Data-centre technicians need to close a 6U gap in a 19-inch rack without losing what lies behind it. Spare cable and patch points sit there, so the cover must let air through and swing open without tools. We need a hinged, vented blanking panel, black, that can open to the left or the right with no extra parts. It should not feel limp when swung by its end.

It is fixed to one EIA-310 post with No. 10-32 or M6 screws. The hole lines are 465.1 mm apart; the four 6U positions are 57.15, 76.2 and 57.15 mm apart. The posts leave a 450 mm opening, and their flanges are 1.5 to 3 mm thick, paint included. The panel must not touch its neighbours as it swings. Static should drain to a bare or plated post; a protective bond is not required.

The maker is a sheet-metal shop for rack accessories. It cannot pay for a press tool the size of the panel, and one fitter assembles at a bench. Other heights will follow and may share tooling.

| Target | Limit |
|---|---|
| Volume | 4,000 a year |
| Works cost | 18 euros at most |
| Width | 482.6 mm |
| Height of the space | 266.7 mm |
| Depth behind the posts' faces | 15 mm at most |
| Depth in front of them | 8 mm at most |
| Mass | 1 kg at most |
| Open area | 45% of the front or more |
| Openings | none passes a 12.5 mm ball |
| Swing | 120° or more |
| Release | one finger, 20 N at most |
| Closing | one push, 40 N at most |
| Tug on the shut door at its free end | holds 50 N |
| Play there when shut | under 1 mm |
| Service | indoors, -10 to +60 °C |

**Design reasoning**

**What the rack leaves me**

The panel hangs from one post and must catch on the other without a screw there. The posts set the width. I make the height 262 mm, which leaves 2.35 mm above and below. At 265 mm it would be 0.85 mm, and the play in the hinge and round the rack screws can take 1.8. Everything behind the posts' faces has to pass the 450 mm opening and stay within 15 mm.

Three loads matter: the door's own weight on the hinge, a 50 N tug at the free end, and the push that shuts it. To open left or right with the same parts, the whole panel must be symmetric about mid-height. It can then be turned end for end.

**Sheet and holes**

I choose 1.5 mm DC01 steel for the door and for the narrow leaf that is screwed to the post. Together they weigh about 0.82 kg. In 2 mm sheet they would weigh 1.1 kg and break the mass limit. Aluminium would be lighter, but it has a third of steel's stiffness and costs more, and the cost aim counts against it.

For air I want the most opening per web, in holes that stop a 12.5 mm ball. Hexagons 9.1 mm across flats at 10.7 mm pitch leave an even web of 1.6 mm, just over one sheet thickness, which the punch needs. The pattern is (9.1/10.7)² = 72% open. Counting only the 917 holes that lie wholly in the face, 917 × 71.7 mm² is 51% of the front. Round holes of the same size on a square grid would give 41% and fail. Staggered, they would give about 47% and pass, but with less air for the same web.

A sheet this open is limp, so I fold a flange along the top and bottom edges, making the door 16 mm deep from its face to the flanges' edges. The outermost holes run through the folds. In a door 14.5 mm deep they would leave 4.7 mm of unbroken flange beside them; here they leave 6.2 mm. Even if those two strips act alone, they give 2 × 1.5 × 6.2³/12 = 60 mm⁴. The 25 webs of the face on the same line give 40 × 1.5³/12 = 11 mm⁴. The flanges run from 13 mm inside the free-end post to 8 mm inside the hinge post. Beyond them a flat tongue overlaps the far post by 16.3 mm and stops the door.

The 995 holes settle the process: a turret punch with a hexagon cluster tool, which makes several at a stroke and needs no panel-sized die. The leaf has only four holes and an outline, so it is laser cut from the same sheet.

**A hinge made from the door's own edge**

A bought hinge would add a part, rivets or welds, and a fixture. I curl the knuckles from the sheets instead: eleven on the door and ten on the leaf, on one 3 mm steel pin. This serves the cost aim and leaves the fitter one pin to push. The bores are 3.2 mm, so the inside of the curl has a radius of 1.6 mm, just over one thickness. A 2 mm pin with the same play would need 1.1 mm, which is tighter than I want to curl this sheet.

The curls stand on the front. Turned to the rear, the two sheets would meet at 2 × atan(3.5/3.1) = 97° and miss the swing target. On the front, the door could go to 189° before it meets the leaf. The rack screws' heads stop it 10 to 30° earlier. The price is that the knuckles stand 6.2 mm in front of the post's face.

The door's two outer knuckles are pinched shut on the pin, so it can't creep out. The leaf turns on it with 0.2 mm of play, and neighbouring knuckles are 0.3 mm apart. The free end can therefore hang 0.3 + 0.2 × 463/239 = 0.7 mm low.

The leaf's 7 mm holes could add far more. If it were screwed on askew with No. 10-32 screws, the free end would hang another 2.17/190.5 × 474 = 5.4 mm. So the leaf has a stop near each end: a tab 3 mm wide beside the outer knuckle, folded 8 mm back by a small tool before the knuckles are curled. The fitter at the rack pushes both stops against the post's inner edge while the screws are tightened, because the door's weight pulls the leaf's top away from it. The leaf can then only sit too low, by 2.17/2 = 1.1 mm, and the panel's height allows for that.

Both parts are powder coated, but the bores and the leaf's back stay bare. Static then has a path from door to pin to leaf to post.

**A latch for posts of any thickness**

A magnet that holds 50 N also takes 50 N to open, against a limit of 20. A quarter-turn catch holds well but has to be turned to shut. So I use a spring-loaded slider with a ramped nose that snaps behind the post. With 8 mm in front of the post there is no room to get a finger behind a handle, so the slider has a sunken finger pocket.

A square nose set for a 3 mm post would leave 1.5 mm of play on a thin one. I slope the holding face instead, from 3.2 mm behind the door's front at the post's edge to 5.3 mm at the nose's tip, 5 mm further on. The spring drives this 23° wedge in until it meets the post. With the slider's own tilt and the paint counted, a 1.5 mm post has 0.6 mm of play. A 3 mm post has none, and the nose still reaches 2.8 mm behind it.

The wedge must not be pushed back by a tug. At 50 N, with friction of 0.1, the post pushes the slider back with 50 × tan(23° - 6°) = 15 N. The slider tilts in its guide and bears with 111 N on the housing's bridge and 61 N under its bezel. Friction there gives 17 N, and the spring adds at least 4.

The stroke is 7.5 mm, so a fully drawn nose clears the post by 2.5 mm. The spring is 0.7 mm stainless wire, 8 mm outside, with five active coils: about 1.1 N/mm. It gives 4.3 N shut and 12.4 N at full stroke. A spring moulded in one piece with the latch would save a part, but it would sit loaded for years at up to 60 °C and creep.

The housing is ABS and the slider acetal, which runs well on it. Two moulds are a lot for 4,000 panels, but the latch doesn't depend on panel height, so the other sizes share them. The housing needs side cores for its barbs and spring peg. The slider comes from a plain two-part mould.

**At the bench**

The spring goes on the housing's peg and the slider is pushed in until its teeth click behind the bridge. The latch hooks into the door's hole and swings until its barbs snap behind the sheet. Then the leaf's knuckles are meshed with the door's, the pin is pushed through flush, and its two end knuckles are pinched. The screws and cage nuts are the rack's own.

**Check against the brief**

The volume is met without a panel-sized die: 4,000 a year is about 18 a working day, which leaves the fitter some 25 minutes for each. The panel opens left or right when turned end for end. Width is met at 482.6 mm. Depth is met: 14.5 mm behind the posts' faces and 6.2 mm in front. Mass is met at 0.86 kg. Open area is met at 51%, and so is the ball limit, with holes of 9.1 mm. Swing is met at about 159° with the tallest screw heads. Play is met at 0.6 mm on the thinnest post.

Clearance to the neighbours isn't fully shown yet, and it needs both stops to touch the post when the screws are tightened. Of the 2.35 mm at each edge, the No. 10-32 screws' play takes 1.1 and the door's hang 0.7, which leaves 0.5 mm. An error of 0.1 mm between the stops takes 0.2 of that. The paint, the folds' tolerance and the squareness of the door's curl to its edges must share the other 0.3. I have to add them up before release, and lower the panel if they don't fit.

Release is 12.4 N from the spring plus friction, to be tested. The pocket's rear wall reaches the window's edge after 6 mm; the nose is free after 5, and for the rest the fingertip must reach under the bezel. Closing I estimate at 15 to 27 N, to be tested. The 50 N tug is also to be tested: I estimate 25 to 28 MPa in the housing, against about 40 at which ABS yields at room temperature. At 60 °C it keeps only some two thirds of that, which leaves no sure margin. The housing needs a thicker bridge or a plastic that stands heat better, such as PC/ABS, and a new sum at 60 °C before release. At 100 N I expect it to yield locally. Stiffness in the hand, the temperature range and the static path are to be tested as well.

Cost is not costed: sheet work, bought parts, the moulds' share and bench time must be added up against the 18 euros before release. The curled hinge, the single sheet thickness and the shared latch serve it.

I accept some limits. Aluminium posts of 4.8 mm are too thick for the latch. Nothing holds the door open, there is no lock, and forcing the door past the screw heads bends the hinge.

design.py (build123d, millimetres) builds the pieces and their assembly, and ends with product, the parts list, where each made piece names the folder of its shop programs. Its other words: bodies: what moves as one, the first standing still; joins: how the copies of a body hold; joints: a tree, each at 0 in the pose drawn; holds_by: the pair that keeps a setting, or hand, or load; lifted: off the floor for this move; stops: copies that meet at the end of a range; springs: their two ends; order: each copy with the way it comes from, and how far; show: about six seconds of the product at work; set: formed after fitting; part_of: the larger machine; yearly: how many are made in a year; spec: the ratings, loads, sizes and flows of such a product; turn: leaves its place by turning; tools: tool points with their payload.

FILE: design.py
"""6U hinged, vented blanking panel: a perforated door, a rack leaf on its knuckles, and a slam latch."""
import math

from build123d import *


# EIA-310-D 19 inch rack, 6U; with the door shut, x = 0 is the middle of the rack
PANEL_W = 482.6
PANEL_H = 262  # leaves room for the play in the hinge and round the rack screws
RACK_HOLE_X = 465.1 / 2
RACK_HOLE_YS = (-95.25, -38.1, 38.1, 95.25)
RACK_HOLE_D = 7  # for No. 10-32 or M6 screws
POST_OPENING = 450

# Door
T = 1.5  # sheet of door and leaf
DEPTH = 16  # from the flanges' edges to the face
FOLD_R = 1
FOLD_K = 0.38
FLANGE_X0, FLANGE_X1 = -212, 217
FLANGE_CORNER_R = 2.5
TONGUE_R = 1  # the corners that sweep past a hand
RELIEF_W, RELIEF_DEPTH = 1.5, 3.3  # notch where a flange ends
FREE_X = -PANEL_W / 2
FOLD_Y = PANEL_H / 2 - FOLD_R - T  # where the fold begins
FOLD_L = math.pi / 2 * (FOLD_R + FOLD_K * T)  # its length in the flat
FLANGE_L = DEPTH - FOLD_R - T
FOLD_AXIS = Axis((0, FOLD_Y, FLANGE_L), (-1, 0, 0))

# Vents: long and short columns in turn. The outer ones run through the folds and pull
# a little out of shape there; they are drawn true
HEX_AF = 9.1
HEX_PITCH = 10.7
HEX_COLUMNS, HEX_ROWS = 20, 26  # of the long columns
FIELD_X = 19.5
COLUMN_PITCH = HEX_PITCH * math.sqrt(3)
VENT_GRIDS = ((HEX_COLUMNS, HEX_ROWS), (HEX_COLUMNS - 1, HEX_ROWS - 1))

# Hinge
HINGE_X = 221.5
PIN_D = 3
PIN_CHAMFER = 0.4  # leads it through the knuckles
BORE_D = 3.2  # the bores and the leaf's back are bare of paint: metal touches from the door to the post
CURL_ANGLE, CURL_K = 295, 0.43
KNUCKLE_PITCH = 25.2  # along one leaf
LEAF_KNUCKLES = 10
KNUCKLE_L = 12.3
KNUCKLE_GAP = 0.3
DOOR_ROOT, LEAF_ROOT = 3.5, 4.7  # from the pin to the floor of the notches
LEAF_ANGLE = 70
STOP_W, STOP_L = 3, 8  # tabs folded back beside the leaf's outer knuckles: held against the post's edge, they set the leaf upright
STOP_FOLD = FOLD_R + T  # what their folds take from the door's outer knuckles
HINGE_Z = DEPTH + BORE_D / 2
NOTCH_L = KNUCKLE_L + 2 * KNUCKLE_GAP
LEAF_W = PANEL_W / 2 - HINGE_X
KNUCKLE_YS = [(i - (LEAF_KNUCKLES - 1) / 2) * KNUCKLE_PITCH for i in range(LEAF_KNUCKLES)]
END_KNUCKLE_L = (PANEL_H - NOTCH_L) / 2 - KNUCKLE_YS[-1] - STOP_FOLD  # the door's outer two, closed on the pin

# Latch housing; x runs from the bezel's front edge, z from the door's face
LATCH_X = -215
BEZEL_L, BEZEL_W, BEZEL_T = 45, 28, 2
BEZEL_CORNER_R, BEZEL_EDGE_R = 2, 1.2
WINDOW_X0, WINDOW_X1, WINDOW_W = 11, 32, 19
WALL, DRAFT, INNER_R = 1.5, 1, 0.4  # of both mouldings
SHUT_OFF = math.tan(math.radians(3))  # lean of the faces on which the halves of a mould pass each other
PLAY, GUIDE_PLAY = 0.2, 0.15  # a side: across, and above and below the slider
SHEET_PLAY = 0.25  # for the sheet's tolerance and its two coats
CUTOUT_L, CUTOUT_W = 42.6, 22.4  # hole in the door
FLOOR_Z, FLOOR_X1, FLOOR_T, FLOOR_R = -10.5, 31, 2.5, 1  # bridge that carries the slider
MOUTH_L, MOUTH_DIP = 3, 0.25  # its front falls away, so a tugged slider bears behind the edge
TOE_X, TOE_H, TOE_DROP = -1.5, 2.2, 0.6  # hooks under the hole's front edge
ARM_Z, SLIT_Z, SLIT_W, SLIT_R = -11, -5.5, 2, 0.9  # snap arms, and the slits that part them from the ribs under the bezel
BARB_L, BARB_H, BARB_LAND, BARB_FALL = 3.5, 0.8, 1, 0.2  # the catch falls outward and takes up the sheet's play
SEAT_X, SEAT_W, SEAT_ROOT, SEAT_TIP = 41.5, 14, 1.4, 1.1  # rear wall: spring seat and stop
HEEL_W, HEEL_H = 1.2, 4  # rib behind it that bears on the hole's rear edge
PEG_D, PEG_L, PEG_TAPER = 6.2, 1.5, 15
ARM_X1 = SEAT_X - PEG_L
CUTOUT_X0 = (BEZEL_L - CUTOUT_L) / 2
CUTOUT_X1 = CUTOUT_X0 + CUTOUT_L
UNDER_Z = -T - SHEET_PLAY  # toes, barbs and the slider's pad lie behind the sheet
BOTTOM_Z = FLOOR_Z - FLOOR_T

# Latch slider
STROKE = 7.5
POCKET_X1, POCKET_SAG, POCKET_R = 26, 1.5, 1.5
NOSE_OVERLAP = 5  # behind a thin post
GRIP, GRIP_TIP = 3.2, 5.3  # bezel to the holding face at the post's edge and at its tip: a self-locking wedge for posts 1.5 to 3.3 thick
NOSE_STEP_X, PAD_X = -8, -2
NOSE_LAND, NOSE_Z, RAMP_SAG = 0.5, -14.3, 0.3  # crowned slam ramp, as long as the stroke
RIB_T, RIB_PITCH, RIB_DRAFT = 1.1, 5.7, 0.6
TOOTH_L, TOOTH_H, TOOTH_W = 2.5, 0.6, 1.1  # snap over the bridge and keep the slider in a latch that is out of its door
LEDGE_CHAMFER = 0.4  # leads the ledge under the bezel
SLIDER_W = WINDOW_W - 2 * PLAY
SLIDER_TOP, SLIDER_BOTTOM = -GUIDE_PLAY, FLOOR_Z + GUIDE_PLAY
SLIDER_X1 = SEAT_X - STROKE
TOOTH_X = FLOOR_X1 + SHUT_OFF * FLOOR_Z + PLAY
POST_X = -POST_OPENING / 2 - LATCH_X
NOSE_X = POST_X - NOSE_OVERLAP
STEP_Z = -GRIP + (NOSE_STEP_X - POST_X) * (GRIP_TIP - GRIP) / NOSE_OVERLAP
SLIDER_BACK = [(NOSE_X, -GRIP_TIP), (NOSE_STEP_X, STEP_Z), (NOSE_STEP_X + SHUT_OFF * (UNDER_Z - STEP_Z), UNDER_Z), (PAD_X, UNDER_Z),
               *[(CUTOUT_X0 + SHUT_OFF * (z + T), z) for z in (UNDER_Z - TOE_DROP, SLIDER_TOP)],
               (SLIDER_X1 - LEDGE_CHAMFER, SLIDER_TOP), (SLIDER_X1, SLIDER_TOP - LEDGE_CHAMFER)]

# Latch spring
SPRING_D, SPRING_WIRE, SPRING_COILS, SPRING_FREE = 8, 0.7, 5, 18
SPRING_X = POCKET_X1 + WALL
SPRING_L = SEAT_X - SPRING_X
SPRING_Z = (SLIDER_TOP - WALL + FLOOR_Z) / 2

LOW_X = (Align.MIN, Align.CENTER)


def vent_field():
    """The hexagons as they lie in the flat blank: those that run through a fold, and the others."""
    with BuildSketch() as field:
        for columns, rows in VENT_GRIDS:
            with Locations((FIELD_X, 0)), GridLocations(COLUMN_PITCH, HEX_PITCH, columns, rows):
                RegularPolygon(HEX_AF / 2, 6, major_radius=False)
    folded = field.faces().filter_by(lambda face: abs(face.center().Y) + HEX_AF / 2 > FOLD_Y)
    return folded, field.faces() - folded


def curl(length, bore=BORE_D):
    """A knuckle about the Y axis, curled up from a sheet that comes from -x."""
    with BuildPart() as knuckle:
        with BuildSketch(Plane.YZ):
            with Locations((0, -bore / 2 - T / 2)):
                Rectangle(length, T)
        revolve(axis=Axis((0, 0, 0), (0, -1, 0)), revolution_arc=CURL_ANGLE)
    return knuckle.part


def fold_vent(centre):
    """What a hexagon at this y of the flat takes out of the fold."""
    start = max(0, (centre - HEX_AF / 2 - FOLD_Y) / FOLD_L)  # the long columns' hexagons begin within the fold
    with BuildPart() as vent:
        for share in [start + step * (1 - start) for step in (0, 0.25, 0.5, 0.75, 1)]:
            width = 2 * (HEX_AF - abs(FOLD_Y + share * FOLD_L - centre)) / math.sqrt(3)
            with BuildSketch(Plane(FOLD_AXIS.position, x_dir=(1, 0, 0), z_dir=(0, -1, 0)).rotated((-90 * share, 0, 0))):
                with Locations((0, FOLD_R + T / 2)):
                    Rectangle(width, T + FOLD_R)
        loft()
    return vent.part


def flange(vents):
    """The fold and flange of the door's +y edge."""
    with BuildPart() as edge:
        with BuildSketch(Plane.XZ.offset(-FOLD_Y)):
            with Locations((FLANGE_X0, DEPTH - T / 2)):
                Rectangle(FLANGE_X1 - FLANGE_X0, T, align=LOW_X)
        revolve(axis=FOLD_AXIS, revolution_arc=90)
        for columns, rows in VENT_GRIDS:
            vent = fold_vent((rows - 1) / 2 * HEX_PITCH)
            with Locations((FIELD_X, 0)), GridLocations(COLUMN_PITCH, 0, columns, 1):
                add(vent, mode=Mode.SUBTRACT)
        with BuildSketch(Plane((0, FOLD_Y + FOLD_R, FLANGE_L), x_dir=(1, 0, 0), z_dir=(0, 1, 0))) as strip:
            with Locations((FLANGE_X0, 0)):
                Rectangle(FLANGE_X1 - FLANGE_X0, FLANGE_L, align=Align.MIN)
            fillet(strip.vertices().group_by(Axis.Y)[-1], FLANGE_CORNER_R)
            with Locations((0, -FOLD_Y - FOLD_L)):
                add(vents, mode=Mode.SUBTRACT)
        extrude(amount=T)
    return edge.part


def make_door(end_bore=PIN_D):
    """The two outer knuckles are pinched shut on the pin."""
    folded_vents, face_vents = vent_field()
    edge = flange(folded_vents)
    inner, outer = curl(2 * KNUCKLE_YS[-1]), curl(END_KNUCKLE_L, end_bore)
    with BuildPart() as knuckles:
        add(inner)
        with GridLocations(0, PANEL_H - END_KNUCKLE_L, 1, 2):
            add(outer)
        with Locations([(0, y) for y in KNUCKLE_YS]):
            Box(2 * DOOR_ROOT, NOTCH_L, 2 * DOOR_ROOT, mode=Mode.SUBTRACT)
    with BuildPart() as door:
        with BuildSketch(Plane.XY.offset(DEPTH - T)) as face:
            with Locations((FREE_X, 0)):
                Rectangle(HINGE_X - FREE_X, PANEL_H, align=LOW_X)
            fillet(face.vertices().group_by(Axis.X)[0], TONGUE_R)
            for side in (-1, 1):
                with Locations((FLANGE_X0, side * PANEL_H / 2)):
                    Rectangle(FLANGE_X1 - FLANGE_X0, PANEL_H - 2 * FOLD_Y, align=LOW_X, mode=Mode.SUBTRACT)
                with Locations([(x, side * PANEL_H / 2) for x in (FLANGE_X0 - RELIEF_W / 2, FLANGE_X1 + RELIEF_W / 2)]):
                    SlotOverall(2 * RELIEF_DEPTH, RELIEF_W, rotation=90, mode=Mode.SUBTRACT)
                with Locations((HINGE_X, side * (KNUCKLE_YS[-1] + STOP_FOLD))):  # room for the leaf's stop
                    Rectangle(2 * DOOR_ROOT, NOTCH_L, mode=Mode.SUBTRACT)
            with Locations([(HINGE_X, y) for y in KNUCKLE_YS]):
                Rectangle(2 * DOOR_ROOT, NOTCH_L, mode=Mode.SUBTRACT)
            with Locations((LATCH_X + CUTOUT_X0, 0)):
                Rectangle(CUTOUT_L, CUTOUT_W, align=LOW_X, mode=Mode.SUBTRACT)
            add(folded_vents, mode=Mode.SUBTRACT)
        extrude(amount=T)
        add([edge, edge.mirror(Plane.XZ), Pos(HINGE_X, 0, HINGE_Z) * knuckles.part])
        with BuildSketch(Plane.XY.offset(DEPTH - 2 * T)):
            add(face_vents)
        extrude(amount=3 * T, mode=Mode.SUBTRACT)
    return door.part


def make_rack_leaf():
    """About the pin's axis, lying flat toward +x."""
    knuckle = curl(KNUCKLE_L)
    back, stop_y = -BORE_D / 2 - T, KNUCKLE_YS[-1] + KNUCKLE_L / 2 + STOP_FOLD
    with BuildPart() as leaf:
        with BuildSketch(Plane.XY.offset(-BORE_D / 2 - T)):
            with Locations((LEAF_ROOT, 0)):
                Rectangle(LEAF_W - LEAF_ROOT, PANEL_H, align=LOW_X)
            with Locations([(0, y) for y in KNUCKLE_YS]):
                Rectangle(LEAF_ROOT, KNUCKLE_L, align=LOW_X)
            with Locations([(RACK_HOLE_X - HINGE_X, y) for y in RACK_HOLE_YS]):
                Circle(RACK_HOLE_D / 2, mode=Mode.SUBTRACT)
        extrude(amount=T)
        with BuildSketch(Plane.YZ.offset(POST_OPENING / 2 - HINGE_X)) as stops:  # their cut edges bear on the post
            Polygon((KNUCKLE_YS[-1], back), (stop_y - T, back), (stop_y - T, back - STOP_L), (stop_y, back - STOP_L),
                    (stop_y, back + T), (KNUCKLE_YS[-1], back + T), align=None)
            fillet(stops.vertices().group_by(Axis.Y)[-1].sort_by(Axis.X)[-1], FOLD_R + T)
            fillet(stops.vertices().group_by(Axis.X)[-2].sort_by(Axis.Y)[-1], FOLD_R)
            mirror(about=Plane.YZ)
        extrude(amount=-STOP_W)
        with Locations([(0, y) for y in KNUCKLE_YS]):
            add(knuckle, rotation=(0, 0, 180))
    return leaf.part


def make_hinge_pin():
    with BuildPart() as pin:
        Cylinder(PIN_D / 2, PANEL_H)
        chamfer(pin.edges().filter_by(GeomType.CIRCLE), PIN_CHAMFER)
    return pin.part


def across(z, lean):
    """Corners of the room between the housing's side walls, from the bezel down to z, leaning out or in."""
    half = WINDOW_W / 2
    foot = half - lean * z * math.tan(math.radians(DRAFT))
    return (-half, 0), (-foot, z), (foot, z), (half, 0)


def housing_rooms(x0):
    """The well over the bridge, open to the window, and the rooms from x0 to the bridge and behind it, open to the rear."""
    with BuildPart() as bridge:
        with BuildSketch(Plane.XZ):
            Polygon((WINDOW_X0, 0), (WINDOW_X0 - SHUT_OFF * BOTTOM_Z, BOTTOM_Z), (FLOOR_X1 + SHUT_OFF * BOTTOM_Z, BOTTOM_Z), (FLOOR_X1, 0), align=None)
        extrude(amount=WINDOW_W, both=True)
    with BuildPart() as well:
        for x, z in ((WINDOW_X0, FLOOR_Z - MOUTH_DIP), (WINDOW_X0 + MOUTH_L, FLOOR_Z), (FLOOR_X1, FLOOR_Z)):
            with BuildSketch(Plane.YZ.offset(x)) as section:
                Polygon(*across(z, -1), align=None)
                fillet(section.vertices().group_by(Axis.Y)[0], FLOOR_R)
        loft(ruled=True)
    with BuildPart() as ends:
        with BuildSketch(Plane.YZ.offset(x0)):
            Polygon(*across(BOTTOM_Z, 1), align=None)
        extrude(amount=ARM_X1 - x0)
    return well.part & bridge.part, ends.part - bridge.part


def make_latch_housing():
    side_y, front = WINDOW_W / 2 + WALL, CUTOUT_X0 + 2 * PLAY
    barb_x, catch_z, seat_z = ARM_X1 - BARB_L, UNDER_Z + BARB_FALL / 2, SPRING_Z - SPRING_D / 2
    rooms = housing_rooms(TOE_X)
    with BuildPart() as housing:
        with BuildSketch():  # bezel
            RectangleRounded(BEZEL_L, BEZEL_W, BEZEL_CORNER_R, align=LOW_X)
        extrude(amount=BEZEL_T, taper=DRAFT)
        fillet(housing.faces().sort_by(Axis.Z)[-1].edges(), BEZEL_EDGE_R)
        with BuildSketch():  # window
            with Locations((WINDOW_X0, 0)):
                Rectangle(WINDOW_X1 - WINDOW_X0, WINDOW_W, align=LOW_X)
        extrude(amount=BEZEL_T, taper=-DRAFT, mode=Mode.SUBTRACT)
        with BuildSketch(Plane.XZ) as side:  # side walls with toes and snap arms, and the bridge between them
            Polygon((front, 0), (front, UNDER_Z - TOE_DROP), (TOE_X, UNDER_Z), (TOE_X, UNDER_Z - TOE_H), (WINDOW_X0 / 2, BOTTOM_Z), (FLOOR_X1, BOTTOM_Z),
                    (ARM_X1, ARM_Z), (ARM_X1, catch_z), (barb_x, catch_z), (barb_x, SLIT_Z - SLIT_W), (FLOOR_X1, SLIT_Z - SLIT_W),
                    (FLOOR_X1, SLIT_Z), (barb_x - SLIT_W, SLIT_Z), (barb_x - SLIT_W, -SLIT_R), (barb_x, 0), align=None)
            fillet(side.vertices().filter_by_position(Axis.Y, SLIT_Z - SLIT_W - PLAY, SLIT_Z + PLAY).filter_by_position(Axis.X, 0, ARM_X1), SLIT_R)
        extrude(amount=side_y, both=True)
        add(rooms, mode=Mode.SUBTRACT)
        with BuildSketch(Plane.YZ.offset(ARM_X1)):  # barbs
            Polygon((side_y, ARM_Z), (side_y + BARB_H, catch_z - BARB_LAND), (side_y + BARB_H, catch_z - BARB_FALL), (side_y, catch_z), align=None)
            mirror(about=Plane.YZ)
        extrude(amount=-BARB_L)
        with BuildSketch(Plane.XZ):  # rear wall
            Polygon((SEAT_X, BEZEL_T / 4), (SEAT_X, seat_z), (SEAT_X + SEAT_TIP, seat_z), (SEAT_X + SEAT_ROOT, BEZEL_T / 4), align=None)
        extrude(amount=SEAT_W / 2, both=True, taper=DRAFT)
        fillet(housing.edges().filter_by_position(Axis.Z, 0, 0).filter_by_position(Axis.X, ARM_X1, CUTOUT_X1).filter_by_position(Axis.Y, -SEAT_W / 2, SEAT_W / 2), INNER_R)
        with BuildSketch(Plane.XZ):  # heel, sloped to swing into the hole
            Polygon((SEAT_X + SEAT_TIP, 0), (SEAT_X + SEAT_TIP, -HEEL_H), (CUTOUT_X1 - PLAY / 2, -T), (CUTOUT_X1 - PLAY / 2, 0), align=None)
        extrude(amount=HEEL_W / 2, both=True)
        with BuildSketch(Plane.YZ.offset(SEAT_X + PLAY)):  # spring peg
            with Locations((0, SPRING_Z)):
                Circle(PEG_D / 2)
        extrude(amount=-PEG_L - PLAY, taper=PEG_TAPER)
    return housing.part


def finger_pocket():
    half, corner_x = SLIDER_W / 2 - WALL, POCKET_X1 - POCKET_SAG
    with BuildPart() as pocket:
        with BuildSketch(Plane.XY.offset(SLIDER_TOP)) as mouth:
            with BuildLine():
                Polyline((corner_x, half), (WINDOW_X0, half), (WINDOW_X0, -half), (corner_x, -half))
                ThreePointArc((corner_x, -half), (POCKET_X1, 0), (corner_x, half))
            make_face()
            fillet(mouth.vertices(), POCKET_R)
        extrude(amount=SLIDER_TOP - SLIDER_BOTTOM - WALL, dir=(0, 0, -1), taper=DRAFT)
        fillet(pocket.faces().sort_by(Axis.Z)[0].edges(), WALL / 2)
    return pocket.part


def nose_coring():
    """Three lanes between the ribs of the nose, under a skin of one wall."""
    skin = [(NOSE_X - WALL, -GRIP_TIP - WALL - NOSE_LAND), (NOSE_STEP_X + WALL, UNDER_Z - WALL), (PAD_X, UNDER_Z - WALL),
            (CUTOUT_X0, UNDER_Z - TOE_DROP - WALL), (CUTOUT_X0 + WALL, UNDER_Z - TOE_DROP - WALL), (CUTOUT_X0 + WALL, SLIDER_TOP - WALL), (WINDOW_X0, SLIDER_TOP - WALL)]
    with BuildPart() as lanes:
        with BuildSketch(Plane.XY.offset(NOSE_Z)):
            with Locations((NOSE_X - WALL, 0)), GridLocations(0, RIB_PITCH, 1, 3):
                Rectangle(WINDOW_X0 - NOSE_X, RIB_PITCH - RIB_T, align=LOW_X)
        extrude(amount=-NOSE_Z, taper=RIB_DRAFT)
        with BuildSketch(Plane.XZ):
            Polygon(*skin[::-1], (NOSE_X - WALL, NOSE_Z), (WINDOW_X0, NOSE_Z), align=None)
        extrude(amount=SLIDER_W, both=True, mode=Mode.INTERSECT)
        fillet(lanes.edges().filter_by(lambda edge: edge.center().Z > NOSE_Z + PLAY), INNER_R)
    return lanes.part


def make_latch_slider():
    lean = math.tan(math.radians(DRAFT))
    half, foot = SLIDER_W / 2, SLIDER_W / 2 - lean * (SLIDER_TOP - NOSE_Z)
    ledge_z, cheek_pitch = SLIDER_TOP - WALL, SPRING_D + WALL + 2 * PLAY
    ramp = (NOSE_X, -GRIP_TIP - NOSE_LAND), (NOSE_X + STROKE, NOSE_Z)
    hollows = [finger_pocket(), nose_coring()]
    with BuildPart() as slider:
        with BuildSketch(Plane.XZ):  # nose, body and ledge
            with BuildLine():
                Polyline(ramp[1], (CUTOUT_X0, SLIDER_BOTTOM), (SPRING_X - lean * (ledge_z - SLIDER_BOTTOM), SLIDER_BOTTOM), (SPRING_X, ledge_z),
                         (SLIDER_X1, ledge_z), *SLIDER_BACK[::-1], ramp[0])
                SagittaArc(*ramp, -RAMP_SAG)
            make_face()
        extrude(amount=half, both=True)
        with BuildSketch(Plane.YZ):  # drafted sides
            Polygon((-half, SLIDER_TOP), (-foot, NOSE_Z), (foot, NOSE_Z), (half, SLIDER_TOP), align=None)
        extrude(amount=BEZEL_L, both=True, mode=Mode.INTERSECT)
        fillet(slider.edges().filter_by(Axis.X).group_by(Axis.Z)[0], FLOOR_R)
        with BuildSketch(Plane.XY.offset(ledge_z)):  # cheeks of the spring's channel
            with Locations((POCKET_X1, 0)), GridLocations(0, cheek_pitch, 1, 2):
                Rectangle(SLIDER_X1 - POCKET_X1 - PLAY, WALL, align=LOW_X)
        extrude(amount=SLIDER_BOTTOM - ledge_z, taper=DRAFT)
        with BuildSketch(Plane.XZ.offset(cheek_pitch / 2), Plane.XZ.offset(-cheek_pitch / 2)):  # a tooth under each
            with Locations((TOOTH_X, SLIDER_BOTTOM)):
                Polygon((0, 0), (0, -TOOTH_H), (TOOTH_H, -TOOTH_H), (TOOTH_L, 0), align=None)
        extrude(amount=TOOTH_W / 2, both=True)
        add(hollows, mode=Mode.SUBTRACT)
    return slider.part


def make_latch_spring():
    with BuildPart() as spring:
        with BuildSketch():
            Circle(SPRING_D / 2)
            Circle(SPRING_D / 2 - SPRING_WIRE, mode=Mode.SUBTRACT)
        extrude(amount=SPRING_L)
    return spring.part


if __name__ == "__main__":
    assembly = Compound(children=[
        Location((0, 0, 0)) * make_door(),  # Door-1
        Location((HINGE_X, 0, HINGE_Z), (0, -LEAF_ANGLE, 0)) * make_rack_leaf(),  # Rack leaf-1
        Location((HINGE_X, 0, HINGE_Z), (90, 0, 0)) * make_hinge_pin(),  # Hinge pin-1
        Location((LATCH_X, 0, DEPTH)) * make_latch_housing(),  # Latch housing-1
        Location((LATCH_X, 0, DEPTH)) * make_latch_slider(),  # Latch slider-1
        Location((LATCH_X + SPRING_X, 0, DEPTH + SPRING_Z), (0, 90, 0)) * make_latch_spring(),  # Latch spring-1
    ])

# The rack's posts, screws and cage nuts are not drawn: the far post stops the door at SHUT and
# takes the latch's nose, and the screws' heads stop the door 10 to 30 degrees before FOLDED
SHUT = -LEAF_ANGLE  # door and leaf in one plane

FOLDED = SHUT + 180 + 2 * math.degrees(math.atan(BORE_D / 2 / LEAF_W))  # the door meets the leaf's edge
HOOK_ANGLE = 30  # between latch and door as they go together

product = {
    "name": "6U hinged vented blanking panel",
    "yearly": 4000,
    "pieces": {
        "Door": {"folder": "door", "material": "steel DC01", "finish": "black paint", "set": True},
        "Rack leaf": {"folder": "rack_leaf", "material": "steel DC01", "finish": "black paint"},
        "Hinge pin": {"folder": "hinge_pin", "material": "cold-heading steel C10C", "finish": "blackened steel"},
        "Latch housing": {"folder": "latch_housing", "material": "ABS", "finish": "black plastic"},
        "Latch slider": {"folder": "latch_slider", "material": "acetal (POM)", "finish": "black plastic"},
        "Latch spring": {"folder": "latch_spring", "material": "stainless steel 304", "finish": "stainless steel"},
    },
    "bodies": {"leaf": ["Rack leaf-1"], "door": ["Door-1", "Hinge pin-1", "Latch housing-1", "Latch spring-1"], "slider": ["Latch slider-1"]},
    "joins": [["Hinge pin-1", "Door-1", "crimp"], ["Latch housing-1", "Door-1", "snap"], ["Latch slider-1", "Latch housing-1", "snap"]],
    "joints": [
        {"name": "swing", "type": "hinge", "on": "leaf", "moves": "door", "at": [HINGE_X, 0, HINGE_Z], "axis": [0, 1, 0],
         "range": [SHUT, FOLDED], "holds_by": "hand", "lifted": True},
        {"name": "latch", "type": "slide", "on": "door", "moves": "slider", "at": [LATCH_X + WINDOW_X0, 0, DEPTH + SPRING_Z], "axis": [1, 0, 0],
         "range": [0, STROKE]},
    ],
    "stops": [
        {"joint": "swing", "at": FOLDED, "between": ["Door-1", "Rack leaf-1"]},
        {"joint": "latch", "at": 0, "between": ["Latch slider-1", "Door-1"]},
        {"joint": "latch", "at": STROKE, "between": ["Latch slider-1", "Latch housing-1"]},
    ],

    "springs": [{"copy": "Latch spring-1", "from": ["slider", [LATCH_X + SPRING_X, 0, DEPTH + SPRING_Z]], "to": ["door", [LATCH_X + SEAT_X, 0, DEPTH + SPRING_Z]]}],
    "order": [  # the latch is clicked together; the door's hole is hooked over its nose and swung onto the barbs
        {"put": ["Latch housing-1"]},
        {"put": ["Latch spring-1"], "from": [-1, 0, 0], "travel": BEZEL_L},
        {"put": ["Latch slider-1"], "from": [-1, 0, 0], "travel": BEZEL_L},
        {"put": ["Door-1"], "turn": {"at": [LATCH_X, 0, DEPTH], "axis": [0, 1, 0], "angle": HOOK_ANGLE},
         "path": [list(Vector(move).rotate(Axis.Y, HOOK_ANGLE)) for move in ((-13, 0, 0), (0, 0, -20))]},
        {"put": ["Rack leaf-1"], "from": [1, 0, 1], "travel": 20},
        {"put": ["Hinge pin-1"], "from": [0, -1, 0], "travel": PANEL_H + 5},
    ],
    "show": [
        {"move": {"latch": STROKE}, "seconds": 0.7},
        {"move": {"swing": SHUT}, "seconds": 1.2},
        {"move": {"latch": 0}, "seconds": 0.4},
        {"move": {"latch": STROKE}, "seconds": 0.7},
        {"move": {"swing": 40}, "seconds": 1.8},
        {"move": {"latch": 0}, "seconds": 0.4},
        {"move": {"swing": 0}, "seconds": 0.9},
    ],
    "part_of": "19 inch rack",
    "spec": {
        "size": [None, PANEL_H, None],
        "grams": 855,
        "loads": [{"on": "Latch slider-1", "newtons": 50, "way": [0, 0, -1], "at": [LATCH_X + POST_X, 0, DEPTH - GRIP]}],  # a hand's tug on the shut door
        "mates": [["Rack leaf-1", "rack 19 6U"]],
        "swap": {"pull": [0, 0, 1], "grip": "Door-1", "release": "latch", "tools": True},  # the door opens by a finger; the panel comes off by four rack screws
        "air": {"in": [0, 0, 1]},
    },
}
